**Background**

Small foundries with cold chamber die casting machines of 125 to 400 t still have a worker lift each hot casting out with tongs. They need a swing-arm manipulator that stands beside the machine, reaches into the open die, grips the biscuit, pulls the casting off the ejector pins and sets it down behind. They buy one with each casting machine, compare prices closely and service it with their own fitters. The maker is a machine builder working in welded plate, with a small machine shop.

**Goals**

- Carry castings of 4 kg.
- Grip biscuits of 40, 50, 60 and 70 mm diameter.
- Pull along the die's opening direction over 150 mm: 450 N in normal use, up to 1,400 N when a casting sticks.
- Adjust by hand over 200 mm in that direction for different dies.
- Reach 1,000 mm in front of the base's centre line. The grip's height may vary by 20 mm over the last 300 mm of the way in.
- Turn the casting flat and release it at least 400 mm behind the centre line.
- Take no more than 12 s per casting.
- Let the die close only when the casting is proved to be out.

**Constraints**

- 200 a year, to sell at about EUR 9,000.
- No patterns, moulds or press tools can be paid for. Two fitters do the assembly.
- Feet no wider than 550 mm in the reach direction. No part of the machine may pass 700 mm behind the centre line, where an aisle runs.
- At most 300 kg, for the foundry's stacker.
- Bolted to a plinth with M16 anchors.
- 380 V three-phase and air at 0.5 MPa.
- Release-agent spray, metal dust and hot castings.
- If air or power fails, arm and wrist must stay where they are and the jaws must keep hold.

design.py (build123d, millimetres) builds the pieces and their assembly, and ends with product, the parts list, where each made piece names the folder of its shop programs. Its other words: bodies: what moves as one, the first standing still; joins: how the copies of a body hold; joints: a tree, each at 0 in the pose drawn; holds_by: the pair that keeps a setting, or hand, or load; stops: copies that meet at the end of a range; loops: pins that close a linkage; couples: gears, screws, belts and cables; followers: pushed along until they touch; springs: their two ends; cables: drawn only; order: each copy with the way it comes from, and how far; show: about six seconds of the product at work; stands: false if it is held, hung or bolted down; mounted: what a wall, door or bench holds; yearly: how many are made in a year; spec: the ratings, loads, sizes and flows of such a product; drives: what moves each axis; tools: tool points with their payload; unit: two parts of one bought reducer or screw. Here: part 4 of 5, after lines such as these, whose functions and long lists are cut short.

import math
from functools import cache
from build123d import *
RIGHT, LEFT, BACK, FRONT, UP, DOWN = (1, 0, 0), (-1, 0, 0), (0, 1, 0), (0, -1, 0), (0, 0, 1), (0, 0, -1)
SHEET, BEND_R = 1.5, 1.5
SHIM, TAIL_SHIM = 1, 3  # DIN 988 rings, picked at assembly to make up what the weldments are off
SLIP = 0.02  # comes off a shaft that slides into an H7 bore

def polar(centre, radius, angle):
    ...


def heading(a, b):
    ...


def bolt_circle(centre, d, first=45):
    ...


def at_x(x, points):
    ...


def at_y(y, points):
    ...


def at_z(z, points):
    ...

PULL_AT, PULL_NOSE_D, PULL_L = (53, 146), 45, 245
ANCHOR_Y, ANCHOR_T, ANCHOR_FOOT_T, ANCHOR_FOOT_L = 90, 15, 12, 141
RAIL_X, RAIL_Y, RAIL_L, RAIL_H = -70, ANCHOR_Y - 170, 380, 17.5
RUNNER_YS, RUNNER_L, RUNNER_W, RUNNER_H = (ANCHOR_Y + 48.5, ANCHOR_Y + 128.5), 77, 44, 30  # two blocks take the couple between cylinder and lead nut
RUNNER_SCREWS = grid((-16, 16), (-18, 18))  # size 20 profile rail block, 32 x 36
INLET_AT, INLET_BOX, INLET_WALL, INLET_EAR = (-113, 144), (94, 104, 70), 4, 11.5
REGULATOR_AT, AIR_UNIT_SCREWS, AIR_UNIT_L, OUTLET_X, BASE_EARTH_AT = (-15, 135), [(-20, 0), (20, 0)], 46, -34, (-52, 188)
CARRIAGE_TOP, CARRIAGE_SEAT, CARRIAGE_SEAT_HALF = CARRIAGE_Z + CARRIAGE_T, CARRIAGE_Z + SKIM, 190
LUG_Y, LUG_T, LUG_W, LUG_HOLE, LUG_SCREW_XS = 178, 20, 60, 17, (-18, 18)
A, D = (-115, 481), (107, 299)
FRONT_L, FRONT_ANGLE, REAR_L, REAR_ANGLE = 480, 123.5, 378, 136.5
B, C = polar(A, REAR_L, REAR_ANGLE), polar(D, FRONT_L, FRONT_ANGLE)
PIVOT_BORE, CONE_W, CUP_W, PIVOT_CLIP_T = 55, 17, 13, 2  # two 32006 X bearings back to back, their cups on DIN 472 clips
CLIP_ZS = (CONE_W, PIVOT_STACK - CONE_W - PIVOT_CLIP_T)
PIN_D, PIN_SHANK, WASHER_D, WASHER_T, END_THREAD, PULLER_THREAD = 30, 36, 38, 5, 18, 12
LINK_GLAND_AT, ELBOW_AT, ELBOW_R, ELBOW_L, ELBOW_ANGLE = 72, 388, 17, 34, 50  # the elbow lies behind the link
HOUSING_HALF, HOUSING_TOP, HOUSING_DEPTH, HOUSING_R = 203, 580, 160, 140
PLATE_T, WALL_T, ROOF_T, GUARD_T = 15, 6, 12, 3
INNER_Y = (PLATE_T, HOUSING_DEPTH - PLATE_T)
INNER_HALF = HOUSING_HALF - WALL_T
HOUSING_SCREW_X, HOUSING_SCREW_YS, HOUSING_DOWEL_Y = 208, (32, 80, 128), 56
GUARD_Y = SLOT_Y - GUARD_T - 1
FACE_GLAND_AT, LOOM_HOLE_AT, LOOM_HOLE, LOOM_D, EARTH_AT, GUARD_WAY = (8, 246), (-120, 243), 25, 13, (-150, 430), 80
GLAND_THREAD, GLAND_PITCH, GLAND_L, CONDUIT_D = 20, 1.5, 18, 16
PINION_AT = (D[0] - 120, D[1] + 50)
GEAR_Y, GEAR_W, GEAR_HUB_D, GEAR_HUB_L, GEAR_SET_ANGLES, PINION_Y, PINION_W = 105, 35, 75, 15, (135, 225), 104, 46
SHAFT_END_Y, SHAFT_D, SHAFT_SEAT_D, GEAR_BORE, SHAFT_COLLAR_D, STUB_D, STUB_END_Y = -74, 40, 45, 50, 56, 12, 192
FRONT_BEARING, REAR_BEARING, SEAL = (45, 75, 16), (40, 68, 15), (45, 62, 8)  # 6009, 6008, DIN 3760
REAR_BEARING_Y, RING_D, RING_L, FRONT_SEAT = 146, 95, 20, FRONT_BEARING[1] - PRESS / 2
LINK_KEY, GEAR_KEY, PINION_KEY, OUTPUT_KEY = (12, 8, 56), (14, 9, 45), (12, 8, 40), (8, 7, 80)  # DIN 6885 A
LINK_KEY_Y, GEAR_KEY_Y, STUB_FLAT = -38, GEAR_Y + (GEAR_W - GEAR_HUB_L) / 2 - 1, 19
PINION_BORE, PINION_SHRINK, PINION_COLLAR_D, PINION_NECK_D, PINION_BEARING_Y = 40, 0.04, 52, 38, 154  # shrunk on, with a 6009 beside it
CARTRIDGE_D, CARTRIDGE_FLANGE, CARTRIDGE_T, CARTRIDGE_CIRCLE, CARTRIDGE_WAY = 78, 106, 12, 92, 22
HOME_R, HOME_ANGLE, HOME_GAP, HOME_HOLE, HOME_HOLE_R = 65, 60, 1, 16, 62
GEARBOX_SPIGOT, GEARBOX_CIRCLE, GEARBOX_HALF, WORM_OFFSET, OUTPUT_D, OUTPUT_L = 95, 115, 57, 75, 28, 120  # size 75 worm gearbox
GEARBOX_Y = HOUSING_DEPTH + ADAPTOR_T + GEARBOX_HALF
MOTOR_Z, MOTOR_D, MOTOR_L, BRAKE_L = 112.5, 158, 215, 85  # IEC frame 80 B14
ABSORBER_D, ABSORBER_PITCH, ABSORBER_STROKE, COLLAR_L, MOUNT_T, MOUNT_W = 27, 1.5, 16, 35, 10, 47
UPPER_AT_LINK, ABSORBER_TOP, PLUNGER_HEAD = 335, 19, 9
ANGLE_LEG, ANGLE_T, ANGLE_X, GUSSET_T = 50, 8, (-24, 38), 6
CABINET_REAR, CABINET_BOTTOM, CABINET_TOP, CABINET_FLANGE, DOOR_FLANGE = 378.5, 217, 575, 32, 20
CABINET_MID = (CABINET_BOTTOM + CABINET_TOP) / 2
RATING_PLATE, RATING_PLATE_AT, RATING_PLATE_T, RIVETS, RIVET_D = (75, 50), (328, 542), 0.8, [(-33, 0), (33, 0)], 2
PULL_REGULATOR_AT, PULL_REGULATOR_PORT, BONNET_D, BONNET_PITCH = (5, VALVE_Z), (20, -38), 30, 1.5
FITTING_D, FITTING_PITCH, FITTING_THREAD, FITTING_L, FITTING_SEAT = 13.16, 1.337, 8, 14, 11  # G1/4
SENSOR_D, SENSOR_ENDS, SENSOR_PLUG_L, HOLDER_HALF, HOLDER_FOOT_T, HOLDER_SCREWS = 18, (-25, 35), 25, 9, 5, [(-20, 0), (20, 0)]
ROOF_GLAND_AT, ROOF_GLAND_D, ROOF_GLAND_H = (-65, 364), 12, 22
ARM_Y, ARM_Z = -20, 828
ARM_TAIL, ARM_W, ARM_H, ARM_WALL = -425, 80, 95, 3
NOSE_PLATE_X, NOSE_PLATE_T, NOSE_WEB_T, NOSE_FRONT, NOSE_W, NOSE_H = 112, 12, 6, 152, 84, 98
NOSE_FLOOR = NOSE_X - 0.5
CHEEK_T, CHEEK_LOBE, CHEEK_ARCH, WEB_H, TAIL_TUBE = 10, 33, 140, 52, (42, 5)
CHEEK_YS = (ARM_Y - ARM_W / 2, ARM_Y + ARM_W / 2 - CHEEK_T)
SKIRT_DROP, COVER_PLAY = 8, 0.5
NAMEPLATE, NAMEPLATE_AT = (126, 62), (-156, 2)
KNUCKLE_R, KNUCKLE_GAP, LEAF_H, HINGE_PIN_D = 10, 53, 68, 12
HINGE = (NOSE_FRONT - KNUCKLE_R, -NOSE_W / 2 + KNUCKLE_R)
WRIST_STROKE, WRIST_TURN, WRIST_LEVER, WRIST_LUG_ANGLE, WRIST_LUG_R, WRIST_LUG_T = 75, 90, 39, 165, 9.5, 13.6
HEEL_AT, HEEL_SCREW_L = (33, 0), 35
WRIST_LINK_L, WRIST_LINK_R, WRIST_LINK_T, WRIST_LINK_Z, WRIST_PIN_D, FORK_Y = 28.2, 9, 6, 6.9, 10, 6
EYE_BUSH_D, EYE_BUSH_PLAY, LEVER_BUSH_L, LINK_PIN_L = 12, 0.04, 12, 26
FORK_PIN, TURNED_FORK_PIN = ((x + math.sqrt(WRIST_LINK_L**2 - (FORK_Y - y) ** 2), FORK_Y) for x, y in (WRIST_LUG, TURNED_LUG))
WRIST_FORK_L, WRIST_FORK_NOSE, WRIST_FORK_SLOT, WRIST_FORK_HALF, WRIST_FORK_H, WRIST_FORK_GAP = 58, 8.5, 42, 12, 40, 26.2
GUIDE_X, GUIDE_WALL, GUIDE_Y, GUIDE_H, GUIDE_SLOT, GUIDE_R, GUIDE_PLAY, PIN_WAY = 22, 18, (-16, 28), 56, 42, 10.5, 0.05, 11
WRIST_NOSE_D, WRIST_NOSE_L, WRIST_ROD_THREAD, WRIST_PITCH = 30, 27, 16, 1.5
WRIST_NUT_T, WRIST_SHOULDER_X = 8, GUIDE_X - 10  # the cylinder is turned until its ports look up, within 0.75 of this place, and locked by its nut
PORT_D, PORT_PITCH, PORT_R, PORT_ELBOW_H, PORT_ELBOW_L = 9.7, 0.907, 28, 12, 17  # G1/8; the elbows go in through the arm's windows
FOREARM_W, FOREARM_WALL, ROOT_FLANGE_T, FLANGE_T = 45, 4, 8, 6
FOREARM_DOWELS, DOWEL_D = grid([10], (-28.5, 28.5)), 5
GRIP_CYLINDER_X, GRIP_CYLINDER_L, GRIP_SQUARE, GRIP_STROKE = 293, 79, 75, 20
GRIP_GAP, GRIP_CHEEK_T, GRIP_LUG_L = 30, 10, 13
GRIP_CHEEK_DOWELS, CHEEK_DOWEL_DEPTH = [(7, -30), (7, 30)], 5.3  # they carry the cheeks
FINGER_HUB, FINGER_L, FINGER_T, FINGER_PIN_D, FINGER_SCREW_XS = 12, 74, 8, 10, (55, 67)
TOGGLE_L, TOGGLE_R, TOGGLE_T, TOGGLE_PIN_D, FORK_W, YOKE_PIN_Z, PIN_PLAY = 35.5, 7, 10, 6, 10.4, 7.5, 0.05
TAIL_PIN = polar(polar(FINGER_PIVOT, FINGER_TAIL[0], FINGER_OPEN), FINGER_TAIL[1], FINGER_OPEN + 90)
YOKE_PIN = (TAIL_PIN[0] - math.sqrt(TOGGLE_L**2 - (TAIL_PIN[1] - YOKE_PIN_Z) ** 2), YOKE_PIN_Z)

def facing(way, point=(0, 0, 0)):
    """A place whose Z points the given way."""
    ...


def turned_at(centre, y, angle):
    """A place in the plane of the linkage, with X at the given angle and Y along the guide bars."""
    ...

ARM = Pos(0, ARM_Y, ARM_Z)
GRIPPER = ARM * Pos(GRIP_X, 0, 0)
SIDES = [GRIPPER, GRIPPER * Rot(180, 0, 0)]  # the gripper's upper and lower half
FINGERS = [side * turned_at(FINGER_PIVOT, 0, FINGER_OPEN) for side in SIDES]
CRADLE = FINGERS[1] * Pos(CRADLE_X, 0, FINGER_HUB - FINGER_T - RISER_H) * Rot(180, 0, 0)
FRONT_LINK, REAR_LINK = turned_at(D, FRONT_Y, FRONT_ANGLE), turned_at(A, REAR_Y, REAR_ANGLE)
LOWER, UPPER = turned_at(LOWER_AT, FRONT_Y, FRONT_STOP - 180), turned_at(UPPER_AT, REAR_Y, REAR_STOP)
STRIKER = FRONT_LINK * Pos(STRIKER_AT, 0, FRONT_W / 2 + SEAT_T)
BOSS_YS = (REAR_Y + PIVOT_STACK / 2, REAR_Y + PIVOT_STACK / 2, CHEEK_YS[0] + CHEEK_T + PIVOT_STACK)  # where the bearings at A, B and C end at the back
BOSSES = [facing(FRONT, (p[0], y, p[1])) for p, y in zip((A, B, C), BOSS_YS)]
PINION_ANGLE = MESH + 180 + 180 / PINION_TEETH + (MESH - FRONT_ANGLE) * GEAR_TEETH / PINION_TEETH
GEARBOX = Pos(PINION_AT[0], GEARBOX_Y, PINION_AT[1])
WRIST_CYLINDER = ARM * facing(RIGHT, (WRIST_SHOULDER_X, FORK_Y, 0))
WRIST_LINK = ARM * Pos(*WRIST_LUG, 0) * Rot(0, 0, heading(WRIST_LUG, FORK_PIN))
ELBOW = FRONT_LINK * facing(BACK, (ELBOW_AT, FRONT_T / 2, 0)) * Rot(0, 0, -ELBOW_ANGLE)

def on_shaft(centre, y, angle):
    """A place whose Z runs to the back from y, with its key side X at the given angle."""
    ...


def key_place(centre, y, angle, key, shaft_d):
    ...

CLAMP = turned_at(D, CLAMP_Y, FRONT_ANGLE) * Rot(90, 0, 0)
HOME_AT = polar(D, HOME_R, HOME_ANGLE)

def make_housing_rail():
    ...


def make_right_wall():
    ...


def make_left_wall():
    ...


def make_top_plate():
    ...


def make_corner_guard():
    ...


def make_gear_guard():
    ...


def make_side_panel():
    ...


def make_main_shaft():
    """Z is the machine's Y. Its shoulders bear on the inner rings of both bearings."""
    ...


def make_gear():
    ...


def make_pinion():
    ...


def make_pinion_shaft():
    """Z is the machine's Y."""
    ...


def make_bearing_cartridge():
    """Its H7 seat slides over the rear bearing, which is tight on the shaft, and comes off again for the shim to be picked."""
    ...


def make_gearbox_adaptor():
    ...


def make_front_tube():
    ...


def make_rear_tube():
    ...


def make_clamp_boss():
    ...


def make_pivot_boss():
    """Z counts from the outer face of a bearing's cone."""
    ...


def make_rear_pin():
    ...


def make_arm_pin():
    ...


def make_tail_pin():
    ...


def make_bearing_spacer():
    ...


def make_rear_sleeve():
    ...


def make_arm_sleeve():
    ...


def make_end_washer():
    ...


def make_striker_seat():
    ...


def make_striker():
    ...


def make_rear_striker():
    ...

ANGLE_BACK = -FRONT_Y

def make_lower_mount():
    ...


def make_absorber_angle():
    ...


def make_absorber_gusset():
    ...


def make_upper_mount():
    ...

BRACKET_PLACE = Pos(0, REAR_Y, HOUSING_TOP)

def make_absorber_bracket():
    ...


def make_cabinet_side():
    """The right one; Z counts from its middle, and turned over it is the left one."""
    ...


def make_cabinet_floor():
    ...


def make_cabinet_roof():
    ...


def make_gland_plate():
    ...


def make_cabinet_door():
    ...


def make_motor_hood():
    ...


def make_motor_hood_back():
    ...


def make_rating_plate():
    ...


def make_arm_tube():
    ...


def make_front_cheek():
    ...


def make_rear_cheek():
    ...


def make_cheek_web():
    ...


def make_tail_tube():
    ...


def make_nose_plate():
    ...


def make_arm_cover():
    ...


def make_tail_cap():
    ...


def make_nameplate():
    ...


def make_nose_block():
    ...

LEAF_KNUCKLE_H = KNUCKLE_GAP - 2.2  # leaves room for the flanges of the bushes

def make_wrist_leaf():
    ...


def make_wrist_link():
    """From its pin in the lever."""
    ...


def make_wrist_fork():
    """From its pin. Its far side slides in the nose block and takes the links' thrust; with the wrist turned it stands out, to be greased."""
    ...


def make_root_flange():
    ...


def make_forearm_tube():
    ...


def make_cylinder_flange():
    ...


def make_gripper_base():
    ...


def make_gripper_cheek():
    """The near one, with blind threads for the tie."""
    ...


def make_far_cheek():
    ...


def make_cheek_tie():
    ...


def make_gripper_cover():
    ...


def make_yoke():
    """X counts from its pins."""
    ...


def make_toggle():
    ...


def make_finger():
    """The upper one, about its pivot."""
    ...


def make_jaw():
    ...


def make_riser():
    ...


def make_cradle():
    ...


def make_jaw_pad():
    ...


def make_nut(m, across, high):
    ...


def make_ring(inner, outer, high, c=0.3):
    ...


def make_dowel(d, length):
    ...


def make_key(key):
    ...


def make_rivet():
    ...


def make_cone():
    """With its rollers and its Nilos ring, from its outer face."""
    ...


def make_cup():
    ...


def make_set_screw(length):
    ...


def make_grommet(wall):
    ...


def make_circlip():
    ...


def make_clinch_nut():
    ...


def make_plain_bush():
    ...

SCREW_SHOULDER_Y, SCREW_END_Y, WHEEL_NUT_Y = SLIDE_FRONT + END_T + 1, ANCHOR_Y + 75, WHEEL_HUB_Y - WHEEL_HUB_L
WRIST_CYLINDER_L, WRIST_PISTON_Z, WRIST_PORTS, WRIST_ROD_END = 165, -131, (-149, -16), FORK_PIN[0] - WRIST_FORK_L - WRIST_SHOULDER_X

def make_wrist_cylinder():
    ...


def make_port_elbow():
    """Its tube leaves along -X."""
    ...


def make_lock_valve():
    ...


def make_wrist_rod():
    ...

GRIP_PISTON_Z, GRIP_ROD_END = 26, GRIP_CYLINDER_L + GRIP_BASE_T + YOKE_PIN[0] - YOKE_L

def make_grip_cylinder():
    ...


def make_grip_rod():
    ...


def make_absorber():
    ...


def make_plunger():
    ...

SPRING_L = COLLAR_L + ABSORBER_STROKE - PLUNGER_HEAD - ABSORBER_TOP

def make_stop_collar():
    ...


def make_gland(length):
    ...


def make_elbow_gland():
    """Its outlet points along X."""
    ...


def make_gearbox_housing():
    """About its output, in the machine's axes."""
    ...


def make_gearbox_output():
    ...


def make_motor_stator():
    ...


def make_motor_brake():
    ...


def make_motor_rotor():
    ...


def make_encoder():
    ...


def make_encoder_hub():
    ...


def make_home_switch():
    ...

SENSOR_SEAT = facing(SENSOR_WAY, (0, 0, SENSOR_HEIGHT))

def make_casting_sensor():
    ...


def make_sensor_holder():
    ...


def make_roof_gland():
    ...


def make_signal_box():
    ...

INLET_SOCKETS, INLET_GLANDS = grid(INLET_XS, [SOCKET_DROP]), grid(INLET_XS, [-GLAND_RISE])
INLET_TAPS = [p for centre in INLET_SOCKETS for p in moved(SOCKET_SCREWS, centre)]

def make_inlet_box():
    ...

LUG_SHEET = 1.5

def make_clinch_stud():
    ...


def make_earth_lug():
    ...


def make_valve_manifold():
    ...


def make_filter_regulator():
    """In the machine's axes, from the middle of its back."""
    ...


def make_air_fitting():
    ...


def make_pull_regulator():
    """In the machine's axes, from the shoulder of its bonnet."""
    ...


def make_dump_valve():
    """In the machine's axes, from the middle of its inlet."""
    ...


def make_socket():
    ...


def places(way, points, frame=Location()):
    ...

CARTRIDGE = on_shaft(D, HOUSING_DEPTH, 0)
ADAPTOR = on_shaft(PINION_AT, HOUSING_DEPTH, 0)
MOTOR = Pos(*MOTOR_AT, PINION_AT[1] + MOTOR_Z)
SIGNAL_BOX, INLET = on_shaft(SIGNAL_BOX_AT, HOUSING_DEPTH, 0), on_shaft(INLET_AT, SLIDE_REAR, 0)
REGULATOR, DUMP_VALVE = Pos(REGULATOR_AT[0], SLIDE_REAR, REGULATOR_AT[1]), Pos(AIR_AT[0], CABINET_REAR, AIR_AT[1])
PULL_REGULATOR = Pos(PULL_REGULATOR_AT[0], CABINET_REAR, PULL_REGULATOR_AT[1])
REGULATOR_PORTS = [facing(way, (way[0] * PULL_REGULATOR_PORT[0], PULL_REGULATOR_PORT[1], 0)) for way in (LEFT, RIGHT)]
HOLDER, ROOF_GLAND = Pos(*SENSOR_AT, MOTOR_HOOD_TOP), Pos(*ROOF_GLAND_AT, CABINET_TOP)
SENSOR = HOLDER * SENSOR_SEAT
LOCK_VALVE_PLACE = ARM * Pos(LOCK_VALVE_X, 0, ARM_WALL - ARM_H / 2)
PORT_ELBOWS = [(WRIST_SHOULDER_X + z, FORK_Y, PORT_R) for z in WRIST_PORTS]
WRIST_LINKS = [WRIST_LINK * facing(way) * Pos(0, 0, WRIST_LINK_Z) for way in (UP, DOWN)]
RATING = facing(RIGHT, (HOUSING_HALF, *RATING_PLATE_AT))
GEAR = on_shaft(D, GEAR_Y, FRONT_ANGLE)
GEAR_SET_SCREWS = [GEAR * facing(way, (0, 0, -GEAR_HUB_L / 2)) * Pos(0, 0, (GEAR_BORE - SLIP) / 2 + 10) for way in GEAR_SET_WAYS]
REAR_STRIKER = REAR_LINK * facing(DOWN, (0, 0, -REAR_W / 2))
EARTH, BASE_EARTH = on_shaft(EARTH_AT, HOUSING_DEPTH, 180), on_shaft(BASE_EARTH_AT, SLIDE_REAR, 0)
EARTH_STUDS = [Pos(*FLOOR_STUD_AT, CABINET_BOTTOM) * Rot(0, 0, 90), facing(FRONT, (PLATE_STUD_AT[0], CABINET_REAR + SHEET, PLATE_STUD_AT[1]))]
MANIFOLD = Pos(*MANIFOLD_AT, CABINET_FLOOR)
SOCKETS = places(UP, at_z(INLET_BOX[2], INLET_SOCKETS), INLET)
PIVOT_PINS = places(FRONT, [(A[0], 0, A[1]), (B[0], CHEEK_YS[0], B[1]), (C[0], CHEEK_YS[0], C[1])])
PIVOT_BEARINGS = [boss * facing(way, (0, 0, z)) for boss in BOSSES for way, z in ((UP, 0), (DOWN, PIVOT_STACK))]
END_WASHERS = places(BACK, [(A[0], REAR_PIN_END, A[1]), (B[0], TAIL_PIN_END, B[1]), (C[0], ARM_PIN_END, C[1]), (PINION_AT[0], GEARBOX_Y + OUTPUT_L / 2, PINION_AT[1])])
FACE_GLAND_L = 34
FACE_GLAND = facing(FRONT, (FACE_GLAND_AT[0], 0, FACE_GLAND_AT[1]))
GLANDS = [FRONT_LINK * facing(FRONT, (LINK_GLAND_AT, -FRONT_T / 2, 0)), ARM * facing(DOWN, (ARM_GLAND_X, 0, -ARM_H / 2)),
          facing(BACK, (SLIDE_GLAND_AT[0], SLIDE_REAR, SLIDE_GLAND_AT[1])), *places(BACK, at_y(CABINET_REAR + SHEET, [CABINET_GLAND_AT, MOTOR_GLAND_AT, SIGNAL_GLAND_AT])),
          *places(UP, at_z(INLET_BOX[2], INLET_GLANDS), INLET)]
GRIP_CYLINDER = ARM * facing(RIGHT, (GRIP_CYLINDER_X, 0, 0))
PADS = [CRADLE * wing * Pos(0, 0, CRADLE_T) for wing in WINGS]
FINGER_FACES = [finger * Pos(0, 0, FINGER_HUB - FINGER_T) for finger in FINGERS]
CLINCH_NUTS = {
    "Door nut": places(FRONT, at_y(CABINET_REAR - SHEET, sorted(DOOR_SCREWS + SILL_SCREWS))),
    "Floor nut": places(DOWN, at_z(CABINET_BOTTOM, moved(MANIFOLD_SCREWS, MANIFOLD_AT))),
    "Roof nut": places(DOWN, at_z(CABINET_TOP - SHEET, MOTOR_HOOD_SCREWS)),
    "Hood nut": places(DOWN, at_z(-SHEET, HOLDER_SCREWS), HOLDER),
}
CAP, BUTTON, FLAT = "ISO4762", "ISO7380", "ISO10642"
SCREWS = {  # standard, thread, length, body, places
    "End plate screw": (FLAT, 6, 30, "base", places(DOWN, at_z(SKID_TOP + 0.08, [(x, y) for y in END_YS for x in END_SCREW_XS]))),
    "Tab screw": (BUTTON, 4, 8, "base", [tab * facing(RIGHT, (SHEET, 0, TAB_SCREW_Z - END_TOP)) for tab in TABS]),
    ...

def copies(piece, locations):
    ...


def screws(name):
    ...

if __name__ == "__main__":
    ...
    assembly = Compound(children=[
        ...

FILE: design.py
        *copies(make_housing_rail(), [Pos(way * HOUSING_SCREW_X, HOUSING_DEPTH / 2, CARRIAGE_TOP) * Rot(0, 0, 90 - 90 * way) for way in (-1, 1)]),  # Housing rail
        Pos(INNER_HALF, 0, 0) * make_right_wall(),  # Right wall-1
        Pos(-HOUSING_HALF, 0, 0) * make_left_wall(),  # Left wall-1
        Pos(0, 0, HOUSING_TOP) * make_top_plate(),  # Top plate-1
        Pos(HOUSING_R - HOUSING_HALF, INNER_Y[1], HOUSING_TOP - HOUSING_R) * make_corner_guard(),  # Corner guard-1
        Pos(0, GUARD_Y, 0) * make_gear_guard(),  # Gear guard-1
        on_shaft(LOOM_HOLE_AT, GUARD_Y, 0) * make_grommet(GUARD_T),  # Grommet-1
        on_shaft(LOOM_HOLE_AT, INNER_Y[1], 0) * make_grommet(PLATE_T),  # Long grommet-1
        Pos(HOUSING_HALF, 0, 0) * make_side_panel(),  # Side panel-1
        on_shaft(D, 0, FRONT_ANGLE) * make_main_shaft(),  # Main shaft-1
        on_shaft(D, 1, 0) * make_ring(SHAFT_SEAT_D - SLIP, *SEAL[1:]),  # Shaft seal-1
        on_shaft(D, PLATE_T, 0) * make_ring(FRONT_BEARING[0], 55, FRONT_BEARING[2]),  # Front bearing inner ring-1
        on_shaft(D, PLATE_T, 0) * make_ring(55.6, *FRONT_BEARING[1:]),  # Front bearing outer ring-1
        on_shaft(D, REAR_BEARING_Y + REAR_BEARING[2], 0) * make_ring(55, REAR_BEARING[1] - 0.1, SHIM, 0),  # Shaft shim-1
        GEAR * make_gear(),  # Gear-1
        *copies(make_set_screw(10), GEAR_SET_SCREWS),  # Gear set screw, thread lock
        key_place(D, GEAR_KEY_Y, FRONT_ANGLE, GEAR_KEY, GEAR_BORE) * make_key(GEAR_KEY),  # Gear key-1
        key_place(D, LINK_KEY_Y, FRONT_ANGLE, LINK_KEY, SHAFT_D) * make_key(LINK_KEY),  # Link key-1
        on_shaft(D, REAR_BEARING_Y, 0) * make_ring(REAR_BEARING[0], 50.4, REAR_BEARING[2]),  # Rear bearing inner ring-1
        on_shaft(D, REAR_BEARING_Y, 0) * make_ring(51, *REAR_BEARING[1:]),  # Rear bearing outer ring-1
        CARTRIDGE * make_bearing_cartridge(),  # Bearing cartridge-1
        CARTRIDGE * Pos(0, 0, CARTRIDGE_T) * make_encoder(),  # Encoder-1
        on_shaft(D, HOUSING_DEPTH + CARTRIDGE_T, FRONT_ANGLE) * make_encoder_hub(),  # Encoder hub-1
        on_shaft(HOME_AT, GEAR_Y + GEAR_W + HOME_GAP, 0) * make_home_switch(),  # Home switch-1
        on_shaft(HOME_AT, HOUSING_DEPTH, 0) * make_nut(12, 18, 6),  # Home switch nut-1
        ADAPTOR * make_gearbox_adaptor(),  # Gearbox adaptor-1
        GEARBOX * make_gearbox_housing(),  # Gearbox housing-1
        on_shaft(PINION_AT, GEARBOX_Y - OUTPUT_L / 2, PINION_ANGLE) * make_gearbox_output(),  # Gearbox output-1
        MOTOR * make_motor_stator(),  # Motor stator-1
        MOTOR * make_motor_rotor(),  # Motor rotor-1
        MOTOR * Pos(0, 0, MOTOR_L) * make_motor_brake(),  # Motor brake-1
        on_shaft(PINION_AT, 0, PINION_ANGLE) * make_pinion_shaft(),  # Pinion shaft-1
        on_shaft(PINION_AT, PINION_Y, PINION_ANGLE) * make_pinion(),  # Pinion-1
        on_shaft(PINION_AT, PINION_BEARING_Y, 0) * make_ring(FRONT_BEARING[0], 55, FRONT_BEARING[2]),  # Pinion bearing inner ring-1
        on_shaft(PINION_AT, PINION_BEARING_Y, 0) * make_ring(55.6, *FRONT_BEARING[1:]),  # Pinion bearing outer ring-1
        key_place(PINION_AT, PINION_Y + PINION_W / 2, PINION_ANGLE, PINION_KEY, PINION_BORE) * make_key(PINION_KEY),  # Pinion key-1
        key_place(PINION_AT, GEARBOX_Y, PINION_ANGLE, OUTPUT_KEY, OUTPUT_D) * make_key(OUTPUT_KEY),  # Output key-1
        FRONT_LINK * make_front_tube(),  # Front tube-1
        CLAMP * make_clamp_boss(),  # Clamp boss-1
        STRIKER * make_striker_seat(),  # Striker seat-1
        STRIKER * make_striker(),  # Striker-1
        REAR_LINK * make_rear_tube(),  # Rear tube-1
        REAR_STRIKER * make_rear_striker(),  # Rear striker-1
        *copies(make_pivot_boss(), BOSSES),  # Pivot boss
        *copies(make_cone(), PIVOT_BEARINGS),  # Pivot bearing inner ring
        *copies(make_cup(), PIVOT_BEARINGS),  # Pivot bearing outer ring
        *copies(make_circlip(), [boss * Pos(0, 0, z) for boss in BOSSES for z in CLIP_ZS]),  # Circlip
        *copies(make_bearing_spacer(), [boss * Pos(0, 0, CONE_W) for boss in BOSSES]),  # Bearing spacer
        on_shaft(B, ARM_Y + ARM_W / 2, 0) * make_ring(PIN_D, 42, TAIL_SHIM, 0),  # Tail shim-1
        on_shaft(A, BOSS_YS[0], 0) * make_rear_sleeve(),  # Rear sleeve-1
        on_shaft(C, BOSS_YS[2], 0) * make_arm_sleeve(),  # Arm sleeve-1
        PIVOT_PINS[0] * make_rear_pin(),  # Rear pin-1
        PIVOT_PINS[1] * make_tail_pin(),  # Tail pin-1
        PIVOT_PINS[2] * make_arm_pin(),  # Arm pin-1
        *copies(make_end_washer(), END_WASHERS),  # End washer
        LOWER * make_absorber_angle(),  # Absorber angle-1
        LOWER * Pos(ANGLE_X[1], ANGLE_BACK - ANGLE_T, -MOUNT_T - ANGLE_T) * make_absorber_gusset(),  # Absorber gusset-1
        LOWER * make_lower_mount(),  # Lower mount-1
        BRACKET_PLACE * make_absorber_bracket(),  # Absorber bracket-1
        UPPER * make_upper_mount(),  # Upper mount-1
        *copies(make_absorber(), (LOWER, UPPER)),  # Shock absorber
        *copies(make_plunger(), (LOWER, UPPER)),  # Absorber plunger
        *copies(make_ring(18.6, 21, SPRING_L, 0), [place * Pos(0, 0, ABSORBER_TOP) for place in (LOWER, UPPER)]),  # Absorber spring
        *copies(make_stop_collar(), (LOWER * Rot(0, 0, 180), UPPER)),  # Stop collar
        FACE_GLAND * make_gland(FACE_GLAND_L),  # Long gland-1
        *copies(make_gland(GLAND_L), GLANDS),  # Gland
        ELBOW * make_elbow_gland(),  # Elbow gland-1
        *copies(make_nut(GLAND_THREAD, 24, 4), [GLANDS[1] * facing(DOWN, (0, 0, -ARM_WALL)), *[gland * facing(DOWN, (0, 0, -SHEET)) for gland in GLANDS[3:6]]]),  # Gland nut
        *copies(make_cabinet_side(), [Pos(0, 0, CABINET_MID) * Rot(0, turn, 0) for turn in (180, 0)]),  # Cabinet side
        Pos(0, 0, CABINET_BOTTOM) * make_cabinet_floor(),  # Cabinet floor-1
        Pos(0, 0, CABINET_TOP) * make_cabinet_roof(),  # Cabinet roof-1
        Pos(0, CABINET_REAR, 0) * make_gland_plate(),  # Gland plate-1
        Pos(0, CABINET_REAR, 0) * make_cabinet_door(),  # Cabinet door-1
        Pos(0, 0, CABINET_TOP) * make_motor_hood(),  # Motor hood-1
        Pos(0, 0, CABINET_TOP) * make_motor_hood_back(),  # Motor hood back-1
        RATING * make_rating_plate(),  # Rating plate-1
        *copies(make_rivet(), places(UP, at_z(RATING_PLATE_T, RIVETS), RATING)),  # Rating plate rivet
        *copies(make_clinch_nut(), CLINCH_NUTS["Door nut"]),  # Door nut
        *copies(make_clinch_nut(), CLINCH_NUTS["Floor nut"]),  # Floor nut
        *copies(make_clinch_nut(), CLINCH_NUTS["Roof nut"]),  # Roof nut
        *copies(make_clinch_nut(), CLINCH_NUTS["Hood nut"]),  # Hood nut
        HOLDER * make_sensor_holder(),  # Sensor holder-1
        SENSOR * make_casting_sensor(),  # Casting sensor-1
        SENSOR * Pos(0, 0, HOLDER_HALF) * make_nut(SENSOR_D, 24, 4),  # Sensor nut-1
        ROOF_GLAND * make_roof_gland(),  # Roof gland-1
        ROOF_GLAND * facing(DOWN, (0, 0, -SHEET)) * make_nut(ROOF_GLAND_D, 15, 3),  # Roof gland nut-1
        SIGNAL_BOX * make_signal_box(),  # Signal box-1
        INLET * make_inlet_box(),  # Inlet box-1
        *copies(make_earth_lug(), [EARTH, *[place * Pos(0, 0, SHEET) for place in EARTH_STUDS], BASE_EARTH]),  # Earth lug
        *copies(make_clinch_stud(), EARTH_STUDS),  # Earth stud
        *copies(make_nut(5, 8, 4.7), [place * Pos(0, 0, SHEET + LUG_SHEET) for place in EARTH_STUDS]),  # Earth nut
        MANIFOLD * make_valve_manifold(),  # Valve manifold-1
        DUMP_VALVE * make_dump_valve(),  # Dump valve-1
        PULL_REGULATOR * make_pull_regulator(),  # Pull regulator-1
        *copies(make_air_fitting(), [PULL_REGULATOR * port for port in REGULATOR_PORTS]),  # Air fitting
        PULL_REGULATOR * facing(BACK, (0, SHEET, 0)) * make_nut(BONNET_D, 36, 6),  # Bonnet nut-1
        REGULATOR * make_filter_regulator(),  # Filter regulator-1
        SOCKETS[0] * make_socket(),  # Mains socket-1
        SOCKETS[1] * make_socket(),  # Signal socket-1
        ARM * make_arm_tube(),  # Arm tube-1
        Pos(0, CHEEK_YS[0], 0) * make_front_cheek(),  # Front cheek-1
        Pos(0, CHEEK_YS[1], 0) * make_rear_cheek(),  # Rear cheek-1
        ARM * Pos(C[0] + CHEEK_LOBE, 0, -ARM_H / 2) * make_cheek_web(),  # Cheek web-1
        on_shaft(B, CHEEK_YS[0] + CHEEK_T, 0) * make_tail_tube(),  # Tail tube-1
        ARM * Pos(NOSE_PLATE_X, 0, 0) * make_nose_plate(),  # Nose plate-1
        ARM * make_arm_cover(),  # Arm cover-1
        ARM * Pos(ARM_TAIL - COVER_PLAY, 0, 0) * make_tail_cap(),  # Tail cap-1
        ARM * facing(FRONT, (NAMEPLATE_AT[0], -NOSE_W / 2, NAMEPLATE_AT[1])) * make_nameplate(),  # Nameplate-1
        ARM * make_nose_block(),  # Nose block-1
        ARM * Pos(*HINGE, -45) * make_dowel(HINGE_PIN_D, 90),  # Hinge pin-1
        ARM * make_wrist_leaf(),  # Wrist leaf-1
        *copies(make_plain_bush(), [ARM * facing(way, (*HINGE, way[2] * LEAF_KNUCKLE_H / 2)) for way in (UP, DOWN)]),  # Hinge bush
        WRIST_CYLINDER * make_wrist_cylinder(),  # Wrist cylinder-1
        ARM * facing(LEFT, (GUIDE_X, FORK_Y, 0)) * make_nut(WRIST_NOSE_D, 41, WRIST_NUT_T),  # Wrist cylinder nut, thread lock-1
        *copies(make_port_elbow(), places(UP, PORT_ELBOWS, ARM)),  # Port elbow
        LOCK_VALVE_PLACE * make_lock_valve(),  # Wrist lock valve-1
        WRIST_CYLINDER * make_wrist_rod(),  # Wrist rod-1
        ARM * Pos(*FORK_PIN, 0) * make_wrist_fork(),  # Wrist fork-1
        ARM * Pos(*FORK_PIN, -WRIST_FORK_H / 2) * make_dowel(WRIST_PIN_D, WRIST_FORK_H),  # Fork pin-1
        *copies(make_wrist_link(), WRIST_LINKS),  # Wrist link
        *copies(make_ring(WRIST_PIN_D + EYE_BUSH_PLAY, EYE_BUSH_D, WRIST_LINK_T, 0.2), [link * Pos(WRIST_LINK_L, 0, 0) for link in WRIST_LINKS]),  # Link bush
        WRIST_LINK * Pos(0, 0, -LEVER_BUSH_L / 2) * make_ring(WRIST_PIN_D + EYE_BUSH_PLAY, EYE_BUSH_D, LEVER_BUSH_L, 0.2),  # Lever bush-1
        WRIST_LINK * Pos(0, 0, -LINK_PIN_L / 2) * make_dowel(WRIST_PIN_D, LINK_PIN_L),  # Link pin-1
        ARM * facing(RIGHT, (NOSE_FLOOR + HEEL_SCREW_L, *HEEL_AT)) * make_set_screw(HEEL_SCREW_L),  # Heel screw-1
        ARM * facing(RIGHT, (NOSE_FRONT + ROOT_FLANGE_T, *HEEL_AT)) * make_nut(6, 10, 3),  # Heel nut-1
        *copies(make_dowel(DOWEL_D, 12), places(RIGHT, at_x(NOSE_FRONT - 6, FOREARM_DOWELS), ARM)),  # Forearm dowel
        ARM * Pos(NOSE_FRONT, 0, 0) * make_root_flange(),  # Root flange-1
        ARM * Pos(NOSE_FRONT + ROOT_FLANGE_T, 0, 0) * make_forearm_tube(),  # Forearm tube-1
        ARM * Pos(GRIP_CYLINDER_X, 0, 0) * make_cylinder_flange(),  # Cylinder flange-1
        GRIP_CYLINDER * make_grip_cylinder(),  # Grip cylinder-1
        GRIP_CYLINDER * make_grip_rod(),  # Grip rod-1
        GRIPPER * make_gripper_base(),  # Gripper base-1
        *copies(make_dowel(DOWEL_D, 40), places(BACK, at_y(-20, GRIP_CHEEK_DOWELS), GRIPPER)),  # Cheek dowel
        SIDES[1] * Pos(0, GRIP_GAP / 2, 0) * make_gripper_cheek(),  # Gripper cheek-1
        SIDES[0] * Pos(0, GRIP_GAP / 2, 0) * make_far_cheek(),  # Far cheek-1
        GRIPPER * make_cheek_tie(),  # Cheek tie-1
        *copies(make_gripper_cover(), SIDES),  # Gripper cover
        GRIPPER * Pos(YOKE_PIN[0], 0, 0) * make_yoke(),  # Yoke-1
        *copies(make_toggle(), [side * turned_at(YOKE_PIN, 0, heading(YOKE_PIN, TAIL_PIN)) for side in SIDES]),  # Toggle
        *copies(make_dowel(TOGGLE_PIN_D, 28), [p for side in SIDES for p in places(BACK, at_y(-14, [YOKE_PIN, TAIL_PIN]), side)]),  # Toggle pin
        *copies(make_dowel(FINGER_PIN_D, 40), [finger * facing(BACK, (0, -20, 0)) for finger in FINGERS]),  # Pivot dowel
        *copies(make_finger(), FINGERS),  # Finger
        FINGER_FACES[0] * make_jaw(),  # Jaw-1

        FINGER_FACES[1] * make_riser(),  # Riser-1
        CRADLE * make_cradle(),  # Cradle-1
        *copies(make_jaw_pad(), PADS),  # Jaw pad
        *screws("End plate screw"),  # End plate screw
        *screws("Tab screw"),  # Tab screw
        *screws("Top cover screw"),  # Top cover screw
        *screws("Side cover screw"),  # Side cover screw
        *screws("Cylinder hood screw"),  # Cylinder hood screw
        *screws("Screw bearing screw"),  # Screw bearing screw
        *screws("Rail screw"),  # Rail screw
        *screws("Stop screw"),  # Stop screw
        *screws("Anchor screw"),  # Anchor screw
        *screws("Lead nut screw"),  # Lead nut screw
        *screws("Block screw"),  # Block screw
        *screws("Housing screw"),  # Housing screw
        *screws("Panel screw"),  # Panel screw
        *screws("Cartridge screw"),  # Cartridge screw
        *screws("Encoder screw, thread lock"),  # Encoder screw, thread lock
        *screws("Gearbox screw"),  # Gearbox screw
        *screws("Adaptor screw"),  # Adaptor screw
        *screws("Rear pin screw, thread lock"),  # Rear pin screw, thread lock
        *screws("Angle screw"),  # Angle screw
        *screws("Lower mount screw"),  # Lower mount screw
        *screws("Upper mount screw"),  # Upper mount screw
        *screws("Bracket screw"),  # Bracket screw
        *screws("Cabinet screw, thread lock"),  # Cabinet screw, thread lock
        *screws("Door screw, nylon patch"),  # Door screw, nylon patch
        *screws("Motor hood screw, nylon patch"),  # Motor hood screw, nylon patch
        *screws("Signal box screw, nylon patch"),  # Signal box screw, nylon patch
        *screws("Holder screw, nylon patch"),  # Holder screw, nylon patch
        *screws("Inlet box screw"),  # Inlet box screw
        *screws("Earth screw"),  # Earth screw
        *screws("Manifold screw"),  # Manifold screw
        *screws("Regulator screw"),  # Regulator screw
        *screws("Dump valve screw, nylon patch"),  # Dump valve screw, nylon patch
        *screws("Socket screw"),  # Socket screw
        *screws("End screw, thread lock"),  # End screw, thread lock
        *screws("Clamp screw"),  # Clamp screw
        *screws("Striker screw, thread lock"),  # Striker screw, thread lock
        *screws("Arm pin screw, thread lock"),  # Arm pin screw, thread lock
        *screws("Nose screw"),  # Nose screw
        *screws("Rear striker screw, thread lock"),  # Rear striker screw, thread lock
        *screws("Arm cover screw, nylon patch"),  # Arm cover screw, nylon patch
        *screws("Lock valve screw, thread lock"),  # Lock valve screw, thread lock
        *screws("Forearm screw, thread lock"),  # Forearm screw, thread lock
        *screws("Cylinder bolt"),  # Cylinder bolt
        *screws("Cheek screw, thread lock"),  # Cheek screw, thread lock
        *screws("Tie screw, thread lock"),  # Tie screw, thread lock
        *screws("Gripper cover screw, thread lock"),  # Gripper cover screw, thread lock
        *screws("Jaw screw, hot thread lock"),  # Jaw screw, hot thread lock
        *screws("Cradle screw, hot thread lock"),  # Cradle screw, hot thread lock
        *screws("Pad screw, hot thread lock"),  # Pad screw, hot thread lock
    ])


# 42CrMo4 is taken quenched and tempered, about 30 HRC, unless its piece is hardened.
GREY, CREAM, BLACK = "#9db3b1 paint", "#e3e5dc paint", "blackened steel"
S235, DC01, C45, ALLOY, FREE, ALU = "mild steel S235", "steel DC01", "steel C45", "alloy steel 42CrMo4", "free-cutting steel 11SMnPb30", "aluminium 6061-T6"
MADE = {
    (S235, GREY): ["Front foot", "Rear foot", "Skid", "Cross bar", "Bed plate", "Anchor", "Anchor foot", "Carriage plate", "Face plate", "Back plate", "Bearing ring", "Housing rail", "Right wall",
                   "Left wall", "Top plate", "Corner guard", "Gear guard", "Rear tube", "Pivot boss", "Striker seat", "Lower mount", "Upper mount", "Absorber bracket",
                   "Front cheek", "Rear cheek", "Cheek web", "Tail tube"],
    ("structural steel S355", GREY): ["Front tube", "Clamp boss", "Root flange", "Forearm tube", "Cylinder flange"],
    (S235, CREAM): ["Arm tube", "Nose plate"],
    (S235, BLACK): ["Front end plate", "Rear end plate", "Bush block", "Rod lug", "Absorber angle", "Absorber gusset"],
    (DC01, CREAM): ["Top cover", "Cover tab", "Side cover", "Cylinder hood", "Hood floor", "Hood side", "Side panel", "Cabinet side", "Cabinet floor", "Cabinet roof", "Gland plate",
                    "Cabinet door", "Motor hood", "Motor hood back", "Arm cover", "Tail cap"],
    ("case-hardening steel 16MnCr5", BLACK): ["Gear", "Pinion"],
    (C45, BLACK): ["Bearing cartridge", "Nose block", "Jaw pad"],
    (C45, "nickel"): ["Riser", "Cradle"],
    (ALLOY, BLACK): ["Main shaft", "Pinion shaft", "Rear pin", "Arm pin", "Tail pin", "Striker", "Rear striker", "Wrist leaf", "Wrist link", "Yoke", "Toggle"],
    (ALLOY, "nickel"): ["Finger", "Jaw"],
    (FREE, BLACK): ["Screw bearing", "Wheel sleeve", "Bearing spacer", "Rear sleeve", "Arm sleeve", "End washer"],
    (ALU, "aluminium"): ["Gearbox adaptor", "Gripper base", "Gripper cheek", "Far cheek", "Cheek tie"],
    ("aluminium 5052-H32", "aluminium"): ["Gripper cover"],
    ("aluminium 5052-H32", "#1452a8 paint"): ["Nameplate", "Rating plate"],
    ("hardened shaft steel", "steel"): ["Guide bar"],  # the stock is sold hard-chromed
    ("phosphor bronze", "bronze"): ["Wrist fork"],
}


def bought(name, grams, finish="steel", material="steel", threads=()):
    return {"bought": name, "grams": grams, "finish": finish, "material": material, "threads": list(threads)}


def thread(male, d, pitch, start, end):
    return {"male": male, "d": d, "pitch": pitch, "from": list(start), "to": list(end)}


def along_z(male, d, pitch, z0, z1, at=((0, 0),)):
    return [thread(male, d, pitch, (*p, z0), (*p, z1)) for p in at]


def each(name, numbers=None):
    """The names of a piece's copies: all of a screw's or a clinch nut's, so many, or those listed."""
    numbers = numbers or len(SCREWS[name][4] if name in SCREWS else CLINCH_NUTS[name])
    return [f"{name}-{k}" for k in (range(1, numbers + 1) if isinstance(numbers, int) else numbers)]


def one(*names):
    return [f"{name}-1" for name in names]


def way_of(place, way=UP):
    return [round(v, 5) for v in (place * Pos(way)).position - place.position]


def put(names, way=None, travel=None):
    names = [names] if isinstance(names, str) else names
    return {"put": names, "from": list(way), "travel": travel} if way else {"put": names}


def fasten(name, numbers=None, travel=None):
    """Steps that drive a screw's copies in, each along its own axis."""
    ways = {}
    for copy in each(name, numbers):
        ways.setdefault(tuple(way_of(SCREWS[name][4][int(copy.rpartition("-")[2]) - 1])), []).append(copy)
    return [put(names, way, travel or SCREWS[name][2] + 1) for way, names in ways.items()]


def group(name, *steps):
    return {"group": name, "steps": list(steps)}


def joined(kind, first, *others):
    return [[first, other, kind] for other in others]


def spot(place, point=(0, 0, 0)):
    return [round(v, 4) for v in (place * Pos(point)).position]


def pivot_rings(k):
    return [f"Pivot bearing inner ring-{k}", f"Pivot bearing outer ring-{k}"]


def pivot_steps(k):
    return [put(f"Circlip-{2 * k - 1}", BACK, 20), put(f"Bearing spacer-{k}", FRONT, 45), put(f"Circlip-{2 * k}", FRONT, 20), put(pivot_rings(2 * k - 1), BACK, 20), put(pivot_rings(2 * k), FRONT, 20)]


PIECES = {name: {"folder": name.lower().replace(" ", "_"), "material": material, "finish": finish} for (material, finish), names in MADE.items() for name in names}
for mount_name in ("Lower mount", "Upper mount"):
    PIECES[mount_name]["threads"] = along_z(False, ABSORBER_D, ABSORBER_PITCH, 0, -MOUNT_T)
GEARMOTOR = "worm gearbox size 75, 60:1, 200 N m, with 0.75 kW 380 V 1400 rpm IP55 motor IEC 80 and 4 N m spring brake"
PULL_NAME = "air cylinder bore 63 stroke 150, 0.5 MPa, cushioned, axial tail port, with floating joint, G1/4 flow controls and two reed switches"
WRIST_NAME = f"air cylinder bore 50 stroke {WRIST_STROKE}, 0.5 MPa, cushioned, nose M30x1.5, ports G1/8, with two reed switches"
GRIP_NAME = f"compact air cylinder bore 63 stroke {GRIP_STROKE}, 0.5 MPa, with two reed switches"
PIVOT_NAME, FRONT_BEARING_NAME = "tapered roller bearing 32006 X 30x55x17, greased, with Nilos ring", "ball bearing 6009-2RS 45x75x16"
LEAD_NAME = "lead screw Tr20x4 with bronze flange nut, ends machined"
ABSORBER_NAME, ENCODER_NAME = "hydraulic shock absorber M27x1.5, 120 J, with return spring 1.2 x 21 x 45 free, 3 coils", "absolute encoder 58 mm, 17 bit, 24 V, hollow shaft 12 mm"
BUSH_NAME, GLAND_NAME = "flanged plain bush 12x14x12, PTFE lined", "conduit gland M20x1.5 for 16 mm steel conduit"
BOUGHT = {
    "Screw bush": bought(BUSH_NAME, 5, "bronze", "bronze"),
    "Hinge bush": bought(BUSH_NAME, 5, "bronze", "bronze"),
    "Lead screw": bought(LEAD_NAME, 900, threads=along_z(True, 8, 1.25, WHEEL_NUT_Y + 1, WHEEL_NUT_Y - 11)),
    "Lead nut": bought(LEAD_NAME, 190, "bronze", "bronze"),
    "Handwheel": bought("spoked handwheel 54 mm, chromed, D bore 10 mm", 80, "chrome"),
    "Wheel nut": {"bought": "ISO7040 M8", "finish": BLACK},
    "Profile rail": bought(f"profile rail size 20, {RAIL_L} long", 840),
    "Rail block": bought("profile rail block size 20", 300, threads=along_z(False, 5, 0.8, RUNNER_H, RUNNER_H - 8, RUNNER_SCREWS)),
    "Pull cylinder": bought(PULL_NAME, 1500, "aluminium", "aluminium", along_z(True, PULL_NOSE_D, 1.5, 2, 29)),
    "Pull rod": bought(PULL_NAME, 1100, "chrome", threads=along_z(True, 16, 1.5, LUG_Y - ANCHOR_Y + 4, LUG_Y - ANCHOR_Y + 32)),
    "Cylinder nut, thread lock": bought("cylinder nose nut M45x1.5", 80, "zinc steel", threads=along_z(False, PULL_NOSE_D, 1.5, 0, 10)),
    "Rod nut, thread lock": {"bought": "ISO4035 M16x1.5"},
    "Ball bushing": bought("linear ball bushing KH5070-PP 50x62x70, sealed and greased", 250),
    "Grommet": bought(f"cable grommet for a {LOOM_HOLE} mm hole in 3 mm plate", 4, "black rubber", "rubber NBR"),
    "Long grommet": bought(f"cable grommet for a {LOOM_HOLE} mm hole in a 15 mm wall", 8, "black rubber", "rubber NBR"),
    "Bar set screw, thread lock": {"bought": "ISO4026 M6x6", "finish": BLACK},
    "Gear set screw, thread lock": {"bought": "ISO4026 M6x10", "finish": BLACK},
    "Housing dowel": {"bought": "ISO2338 8x24"},
    "Shaft seal": bought("lip seal DIN 3760 45x62x8 NBR", 20, "black rubber", "rubber NBR"),
    **{f"{name} bearing {ring} ring": bought(FRONT_BEARING_NAME, grams) for name in ("Front", "Pinion") for ring, grams in (("inner", 90), ("outer", 155))},
    "Rear bearing inner ring": bought("ball bearing 6008-2RS 40x68x15", 70),
    "Rear bearing outer ring": bought("ball bearing 6008-2RS 40x68x15", 120),
    **{name: bought("parallel key DIN 6885 A {}x{}x{}".format(*key), round(key[0] * key[1] * key[2] / 135), BLACK)
       for name, key in (("Gear key", GEAR_KEY), ("Link key", LINK_KEY), ("Pinion key", PINION_KEY), ("Output key", OUTPUT_KEY))},
    "Shaft shim": bought("shim ring DIN 988 55x68x1", 10),
    "Tail shim": bought("pack of shim rings DIN 988 30x42, 3 thick", 16),
    "Encoder": bought(ENCODER_NAME, 260, "black plastic", "aluminium"),
    "Encoder hub": bought(ENCODER_NAME, 30),
    "Home switch": bought("inductive proximity switch M12x1, flush, 24 V, 2 mm", 30, "chrome", "brass", along_z(True, 12, 1, 0, 45)),
    "Home switch nut": {"bought": "ISO4035 M12x1"},
    "Gearbox housing": bought(GEARMOTOR, 6200, "#6f8794 paint", "aluminium",
                              [thread(False, 8, 1.25, (x, -GEARBOX_HALF, z), (x, 14 - GEARBOX_HALF, z)) for x, z in bolt_circle((0, 0), GEARBOX_CIRCLE)]),
    "Gearbox output": bought(GEARMOTOR, 2200),
    "Motor stator": bought(GEARMOTOR, 8200, "#6f8794 paint", "aluminium"),
    "Motor rotor": bought(GEARMOTOR, 3600),
    "Motor brake": bought(GEARMOTOR, 2800, "#6f8794 paint"),
    "Pivot bearing inner ring": bought(PIVOT_NAME, 115),
    "Pivot bearing outer ring": bought(PIVOT_NAME, 60),
    "Circlip": {**bought("circlip DIN 472 55x2", 8, BLACK, "spring steel"), "flexible": True},
    "Shock absorber": bought(ABSORBER_NAME, 320, "nickel", threads=along_z(True, ABSORBER_D, ABSORBER_PITCH, -68, ABSORBER_TOP)),
    "Absorber plunger": bought(ABSORBER_NAME, 45, "chrome"),
    "Absorber spring": bought(ABSORBER_NAME, 3, "chrome", "spring steel"),
    "Stop collar": bought("stop collar M27x1.5 for shock absorbers, with locking screw", 135, BLACK, threads=along_z(False, ABSORBER_D, ABSORBER_PITCH, 0, COLLAR_L)),
    "Long gland": bought(GLAND_NAME + ", long swivel body", 70, "chrome", "brass", along_z(True, GLAND_THREAD, GLAND_PITCH, 0, -10)),
    "Gland": bought(GLAND_NAME, 45, "chrome", "brass", along_z(True, GLAND_THREAD, GLAND_PITCH, 0, -10)),
    "Elbow gland": bought(GLAND_NAME + ", swivel elbow", 90, "chrome", "brass", along_z(True, GLAND_THREAD, GLAND_PITCH, 0, -8)),
    "Gland nut": bought("gland lock nut M20x1.5", 6, "chrome", "brass", along_z(False, GLAND_THREAD, GLAND_PITCH, 0, 4)),
    **{name: {"bought": "CLINCH M4"} for name in CLINCH_NUTS},
    "Rating plate rivet": {"bought": "RIVET 2x2.3", "finish": "aluminium"},
    "Signal box": bought("terminal box IP65 with nine glands and 24 terminals, 24 V", 380, "light grey plastic", "PC V0"),
    "Casting sensor": bought("infrared casting sensor M18x1 IP67, 24 V PNP, on at over 150 C, range 1 m, with keyed M12 plug", 90, "chrome", "brass", along_z(True, SENSOR_D, 1, *SENSOR_ENDS)),
    "Sensor holder": bought("swivel holder for M18 sensors", 55, "aluminium", "aluminium", [thread(False, SENSOR_D, 1, *(spot(SENSOR_SEAT, (0, 0, way * HOLDER_HALF)) for way in (1, -1)))]),
    "Sensor nut": bought("sensor lock nut M18x1", 7, "chrome", "brass", along_z(False, SENSOR_D, 1, 0, 4)),
    "Roof gland": bought("cable gland M12x1.5 IP68 for 3 to 6 mm", 14, "chrome", "brass", along_z(True, ROOF_GLAND_D, GLAND_PITCH, 0, -8)),
    "Roof gland nut": bought("gland lock nut M12x1.5", 2, "chrome", "brass", along_z(False, ROOF_GLAND_D, GLAND_PITCH, 0, 3)),
    "Inlet box": bought("die-cast terminal box IP65 94 x 104 x 70 with earth terminal, drilled to order", 480, "grey paint", "aluminium",
                        along_z(False, GLAND_THREAD, GLAND_PITCH, INLET_BOX[2], INLET_BOX[2] - INLET_WALL, INLET_GLANDS) + along_z(False, 4, 0.7, INLET_BOX[2], INLET_BOX[2] - INLET_WALL, INLET_TAPS)),
    "Earth lug": bought("earth ring lug M5 with serrated lock washer, 1.5 mm2", 3, "zinc steel", "copper"),
    "Earth stud": {"bought": "STUD M5x12"},
    "Earth nut": {"bought": "ISO4032 M5", "finish": "zinc steel"},
    "Valve manifold": bought("manifold IP65 with two 5/3 exhaust-centre valves, one 5/2 bistable valve on its own supply, 24 V 1.5 W, and silencers", 620, "aluminium", "aluminium"),
    "Dump valve": bought("monitored 3/2 safety dump and soft start valve G3/8, 24 V 2 W, with an unswitched outlet behind a check valve", 420, "aluminium", "aluminium",
                         [thread(False, 4, 0.7, (x, 0, z), (x, -12, z)) for x, z in AIR_UNIT_SCREWS]),
    "Filter regulator": bought("filter regulator G3/8 with shut-off valve, 0.5 MPa", 380, "dark grey plastic", "aluminium"),
    "Pull regulator": bought("panel pressure regulator G1/4, 0.1 to 0.5 MPa, with reverse flow, gauge and locking knob", 210, "dark grey plastic", "aluminium",
                             [thread(False, FITTING_D, FITTING_PITCH, spot(port), spot(port, (0, 0, -FITTING_SEAT))) for port in REGULATOR_PORTS] + [thread(True, BONNET_D, BONNET_PITCH, (0, 0, 0), (0, 12, 0))]),
    "Air fitting": bought("push-in fitting G1/4 for 6 mm tube", 16, "nickel", "brass", along_z(True, FITTING_D, FITTING_PITCH, 0, -FITTING_THREAD)),
    "Bonnet nut": bought("panel nut M30x1.5", 8, "aluminium", "aluminium", along_z(False, BONNET_D, BONNET_PITCH, 0, 6)),
    "Mains socket": bought("keyed flange plug 6P+PE 400 V 16 A, for motor and brake", 70, "zinc steel", "zinc"),
    "Signal socket": bought("keyed flange socket 24 poles 24 V 5 A", 70, "zinc steel", "zinc"),
    "Hinge pin": bought("hardened dowel pin ISO 8734 12x90", 80),
    "Wrist cylinder": bought(WRIST_NAME, 720, "aluminium", "aluminium", along_z(True, WRIST_NOSE_D, WRIST_PITCH, 0, WRIST_NOSE_L)
                             + [thread(False, PORT_D, PORT_PITCH, (0, PORT_R, z), (0, PORT_R - 8, z)) for z in WRIST_PORTS]),
    "Wrist cylinder nut, thread lock": bought("cylinder nose nut M30x1.5", 45, "zinc steel", threads=along_z(False, WRIST_NOSE_D, WRIST_PITCH, 0, WRIST_NUT_T)),
    "Port elbow": bought("push-in swivel elbow G1/8 with hexagon socket, for 4 mm tube", 12, "nickel", "brass", along_z(True, PORT_D, PORT_PITCH, 0, -5)),
    "Wrist lock valve": bought("double pilot check valve with meter-out flow controls and manual release, 1 MPa, push-in 4 mm", 110, "aluminium", "aluminium"),
    "Wrist rod": bought(WRIST_NAME, 470, "chrome", threads=along_z(True, WRIST_ROD_THREAD, WRIST_PITCH, WRIST_ROD_END, WRIST_ROD_END + 15)),
    "Fork pin": bought("hardened dowel pin ISO 8734 10x40", 24),
    "Link pin": bought(f"hardened dowel pin ISO 8734 10x{LINK_PIN_L}", 16),
    **{name: bought(f"plain bush 10x12x{length}, PTFE lined", round(length / 4), "bronze", "bronze") for name, length in (("Link bush", WRIST_LINK_T), ("Lever bush", LEVER_BUSH_L))},
    "Heel screw": {"bought": f"ISO4026 M6x{HEEL_SCREW_L}", "finish": BLACK},
    "Heel nut": {"bought": "ISO4035 M6", "finish": BLACK},
    "Forearm dowel": {"bought": "ISO2338 5x12"},
    "Cheek dowel": {"bought": "ISO2338 5x40"},
    "Grip cylinder": bought(GRIP_NAME, 680, "aluminium", "aluminium"),
    "Grip rod": bought(GRIP_NAME, 260, "chrome", threads=along_z(True, 10, 1.5, GRIP_ROD_END, GRIP_ROD_END + 12)),
    "Toggle pin": bought("hardened dowel pin ISO 8734 6x28", 6),
    "Pivot dowel": bought("hardened dowel pin ISO 8734 10x40", 24),
    **{name: {"bought": f"{standard} M{m}x{length}", "finish": BLACK if standard == CAP and name != "Cylinder bolt" else "zinc steel"} for name, (standard, m, length, *_) in SCREWS.items()},
}
BODIES = {
    "base": one("Bed plate"),
    "handwheel": one("Lead screw", "Wheel sleeve", "Handwheel", "Wheel nut"),
    "anchor": [*each("Rail block", 2), *one("Anchor", "Anchor foot", "Lead nut", "Pull cylinder", "Cylinder nut, thread lock")],
    "carriage": [*one("Carriage plate", "Pull rod", "Rod nut, thread lock", "Rod lug", "Face plate", "Back plate", "Bearing ring", "Right wall", "Left wall", "Top plate", "Corner guard", "Gear guard", "Grommet", "Long grommet", "Side panel",
                      "Shaft seal", "Front bearing outer ring", "Rear bearing outer ring", "Pinion bearing outer ring", "Bearing cartridge", "Shaft shim", "Encoder", "Home switch", "Home switch nut",
                      "Gearbox adaptor", "Gearbox housing", "Motor stator", "Motor brake", "Rear pin", "Rear sleeve", "Bearing spacer", "End washer", "Absorber angle",
                      "Absorber gusset", "Lower mount", "Absorber bracket", "Upper mount", "Long gland", "Cabinet floor", "Cabinet roof", "Gland plate", "Cabinet door", "Motor hood",
                      "Motor hood back", "Rating plate", "Signal box", "Valve manifold", "Dump valve", "Pull regulator", "Bonnet nut", "Sensor holder", "Casting sensor", "Sensor nut", "Roof gland", "Roof gland nut"),
                 *each("Air fitting", 2),
                 *[c for name in ("Bush block", "Ball bushing") for c in each(name, 4)], *[c for name in CLINCH_NUTS for c in each(name)], *each("Gland", (4, 5, 6)), *each("Gland nut", (2, 3, 4)),
                 *[c for name in ("Housing dowel", "Housing rail", "Pivot bearing inner ring", "Shock absorber", "Absorber spring", "Stop collar", "Cabinet side", "Rating plate rivet", "Earth stud", "Earth nut") for c in each(name, 2)],
                 *each("Earth lug", 3)],
    "pinion": [*one("Pinion", "Pinion shaft", "Pinion key", "Output key", "Gearbox output", "Pinion bearing inner ring"), "End washer-4"],
    "rotor": one("Motor rotor"),
    "front link": [*one("Front tube", "Clamp boss", "Striker seat", "Striker", "Main shaft", "Link key", "Gear key", "Gear", "Front bearing inner ring", "Rear bearing inner ring", "Encoder hub", "Gland", "Elbow gland"),
                   *each("Gear set screw, thread lock", 2), "Pivot boss-3", *each("Circlip", (5, 6)), *each("Pivot bearing outer ring", (5, 6))],
    "rear link": [*one("Rear tube", "Rear striker"), *each("Pivot boss", 2), *each("Circlip", 4), *each("Pivot bearing outer ring", 4)],
    "arm": [*one("Arm tube", "Front cheek", "Rear cheek", "Cheek web", "Tail tube", "Nose plate", "Arm cover", "Tail cap", "Nameplate", "Nose block", "Hinge pin", "Wrist cylinder",
                 "Wrist cylinder nut, thread lock", "Wrist lock valve", "Tail pin", "Arm pin", "Arm sleeve", "Tail shim", "Gland nut"),
            "Gland-2", *each("Port elbow", 2), *each("Bearing spacer", (2, 3)), *each("End washer", (2, 3)), *each("Pivot bearing inner ring", (3, 4, 5, 6))],
    "wrist rod": one("Wrist rod", "Wrist fork", "Fork pin"),
    "wrist link": [*each("Wrist link", 2), *each("Link bush", 2), "Link pin-1"],
    "wrist": [*one("Wrist leaf", "Lever bush", "Heel screw", "Heel nut", "Root flange", "Forearm tube", "Cylinder flange", "Grip cylinder", "Gripper base", "Gripper cheek", "Far cheek", "Cheek tie"),
              *[c for name in ("Hinge bush", "Forearm dowel", "Cheek dowel", "Gripper cover", "Pivot dowel") for c in each(name, 2)]],
    "yoke": [*one("Grip rod", "Yoke"), *each("Toggle pin", (1, 3))],
    "upper toggle": ["Toggle-1"],
    "lower toggle": ["Toggle-2"],
    "upper finger": ["Finger-1", "Toggle pin-2", "Jaw-1"],
    "lower finger": ["Finger-2", "Toggle pin-4", "Riser-1", "Cradle-1", *each("Jaw pad", 2)],
    "lower plunger": ["Absorber plunger-1"],
    "upper plunger": ["Absorber plunger-2"],
}
for screw_name, (*_, carriers, _) in SCREWS.items():
    for number, copy in enumerate(each(screw_name)):
        BODIES[carriers if isinstance(carriers, str) else carriers[number]].append(copy)


# Cables and air tubes
def run(body, corners, radius, frame=Location()):
    """Points and directions along straight runs whose corners are rounded."""
    points = [(frame * Pos(p)).position for p in corners]
    ways = [(b - a).normalized() for a, b in zip(points, points[1:])]
    path = [(body, points[0], ways[0])]
    for p, a, b in zip(points[1:], ways, ways[1:]):
        back = radius * math.tan(math.radians(a.get_angle(b)) / 2)
        path += [(body, p - a * back, a), (body, p + b * back, b)]
    path.append((body, points[-1], ways[-1]))
    return [p for before, p in zip([None] + path, path) if not before or (p[1] - before[1]).length > 1]


def via(body, point, way, frame=Location()):
    return [(body, Vector(spot(frame, point)), Vector(way_of(frame, way)).normalized())]


def strands(path, count, radius):
    """Paths that lie side by side round the given one."""
    side, out = path[0][2].cross(Vector(UP)).normalized(), [[] for _ in range(count)]
    for (body, point, way), before in zip(path, path[:1] + path):
        side = (side - (way + before[2]) * (side.dot(way) / (1 + way.dot(before[2])))).normalized()
        for k, strand in enumerate(out):
            u, v = polar((0, 0), radius, 360 * k / count)
            strand.append((body, point + side * u + way.cross(side) * v, way))
    return out


def cable(d, finish, *paths):
    return {"d": d, "finish": finish, "through": [[body, [round(v, 1) for v in point], [round(v, 3) for v in way]] for path in paths for body, point, way in path]}


def lead(d, *corners, finish="black rubber"):
    return cable(d, finish, run("carriage", corners, 3.6 * d))


def rolling_loop(top, bottom, centre):
    """A loop from a place on the carriage to one on the base, both looking back. It rolls over the slide's 350 mm of travel."""
    (x, _, high), (_, _, low) = top.position, bottom.position
    return [*via("carriage", (0, 0, 0), UP, top), *via("carriage", (x, centre - 100, high), BACK), *via("base", (x, centre + (high - low) / 2, (high + low) / 2), DOWN),
            *via("base", (x, centre, low), FRONT), *via("base", (0, 0, 0), DOWN, bottom)]


AIR, LEAD, GREEN, STEEL = "blue plastic", "black rubber", "green plastic", "stainless steel"
LOWER_CONDUIT = [*via("carriage", (0, 0, FACE_GLAND_L), UP, FACE_GLAND), *via("carriage", (8, -82, 231), (0.03, -1, -0.42)), *via("carriage", (13, -136, 220), (0.15, -1, 0.1)),
                 *via("front link", (31, -184, 268), (0.4, -0.05, 1)), *via("front link", (60, -152, 330), (0.3, 1, 0.75)), *via("front link", (0, 0, GLAND_L), DOWN, GLANDS[0])]
UPPER_CONDUIT = [*via("front link", (ELBOW_L, 0, ELBOW_R), RIGHT, ELBOW), *via("front link", (-206, 3, 637), (-1, -0.18, 0.25)), *via("arm", (-290, -13, 674), (-1, -0.12, 0.75)), *via("arm", (0, 0, GLAND_L), DOWN, GLANDS[1])]
MOUTHS = [gland * Pos(0, 0, GLAND_L) for gland in GLANDS]
REAR_CONDUIT, MOTOR_CONDUIT, SIGNAL_CONDUIT = rolling_loop(MOUTHS[3], MOUTHS[2], 545), rolling_loop(MOUTHS[4], MOUTHS[6], 615), rolling_loop(MOUTHS[5], MOUTHS[7], 615)
AIR_LOOP = rolling_loop(DUMP_VALVE * facing(BACK, (0, 14, 0)), REGULATOR * facing(BACK, (OUTLET_X, AIR_UNIT_L, 0)), 590)
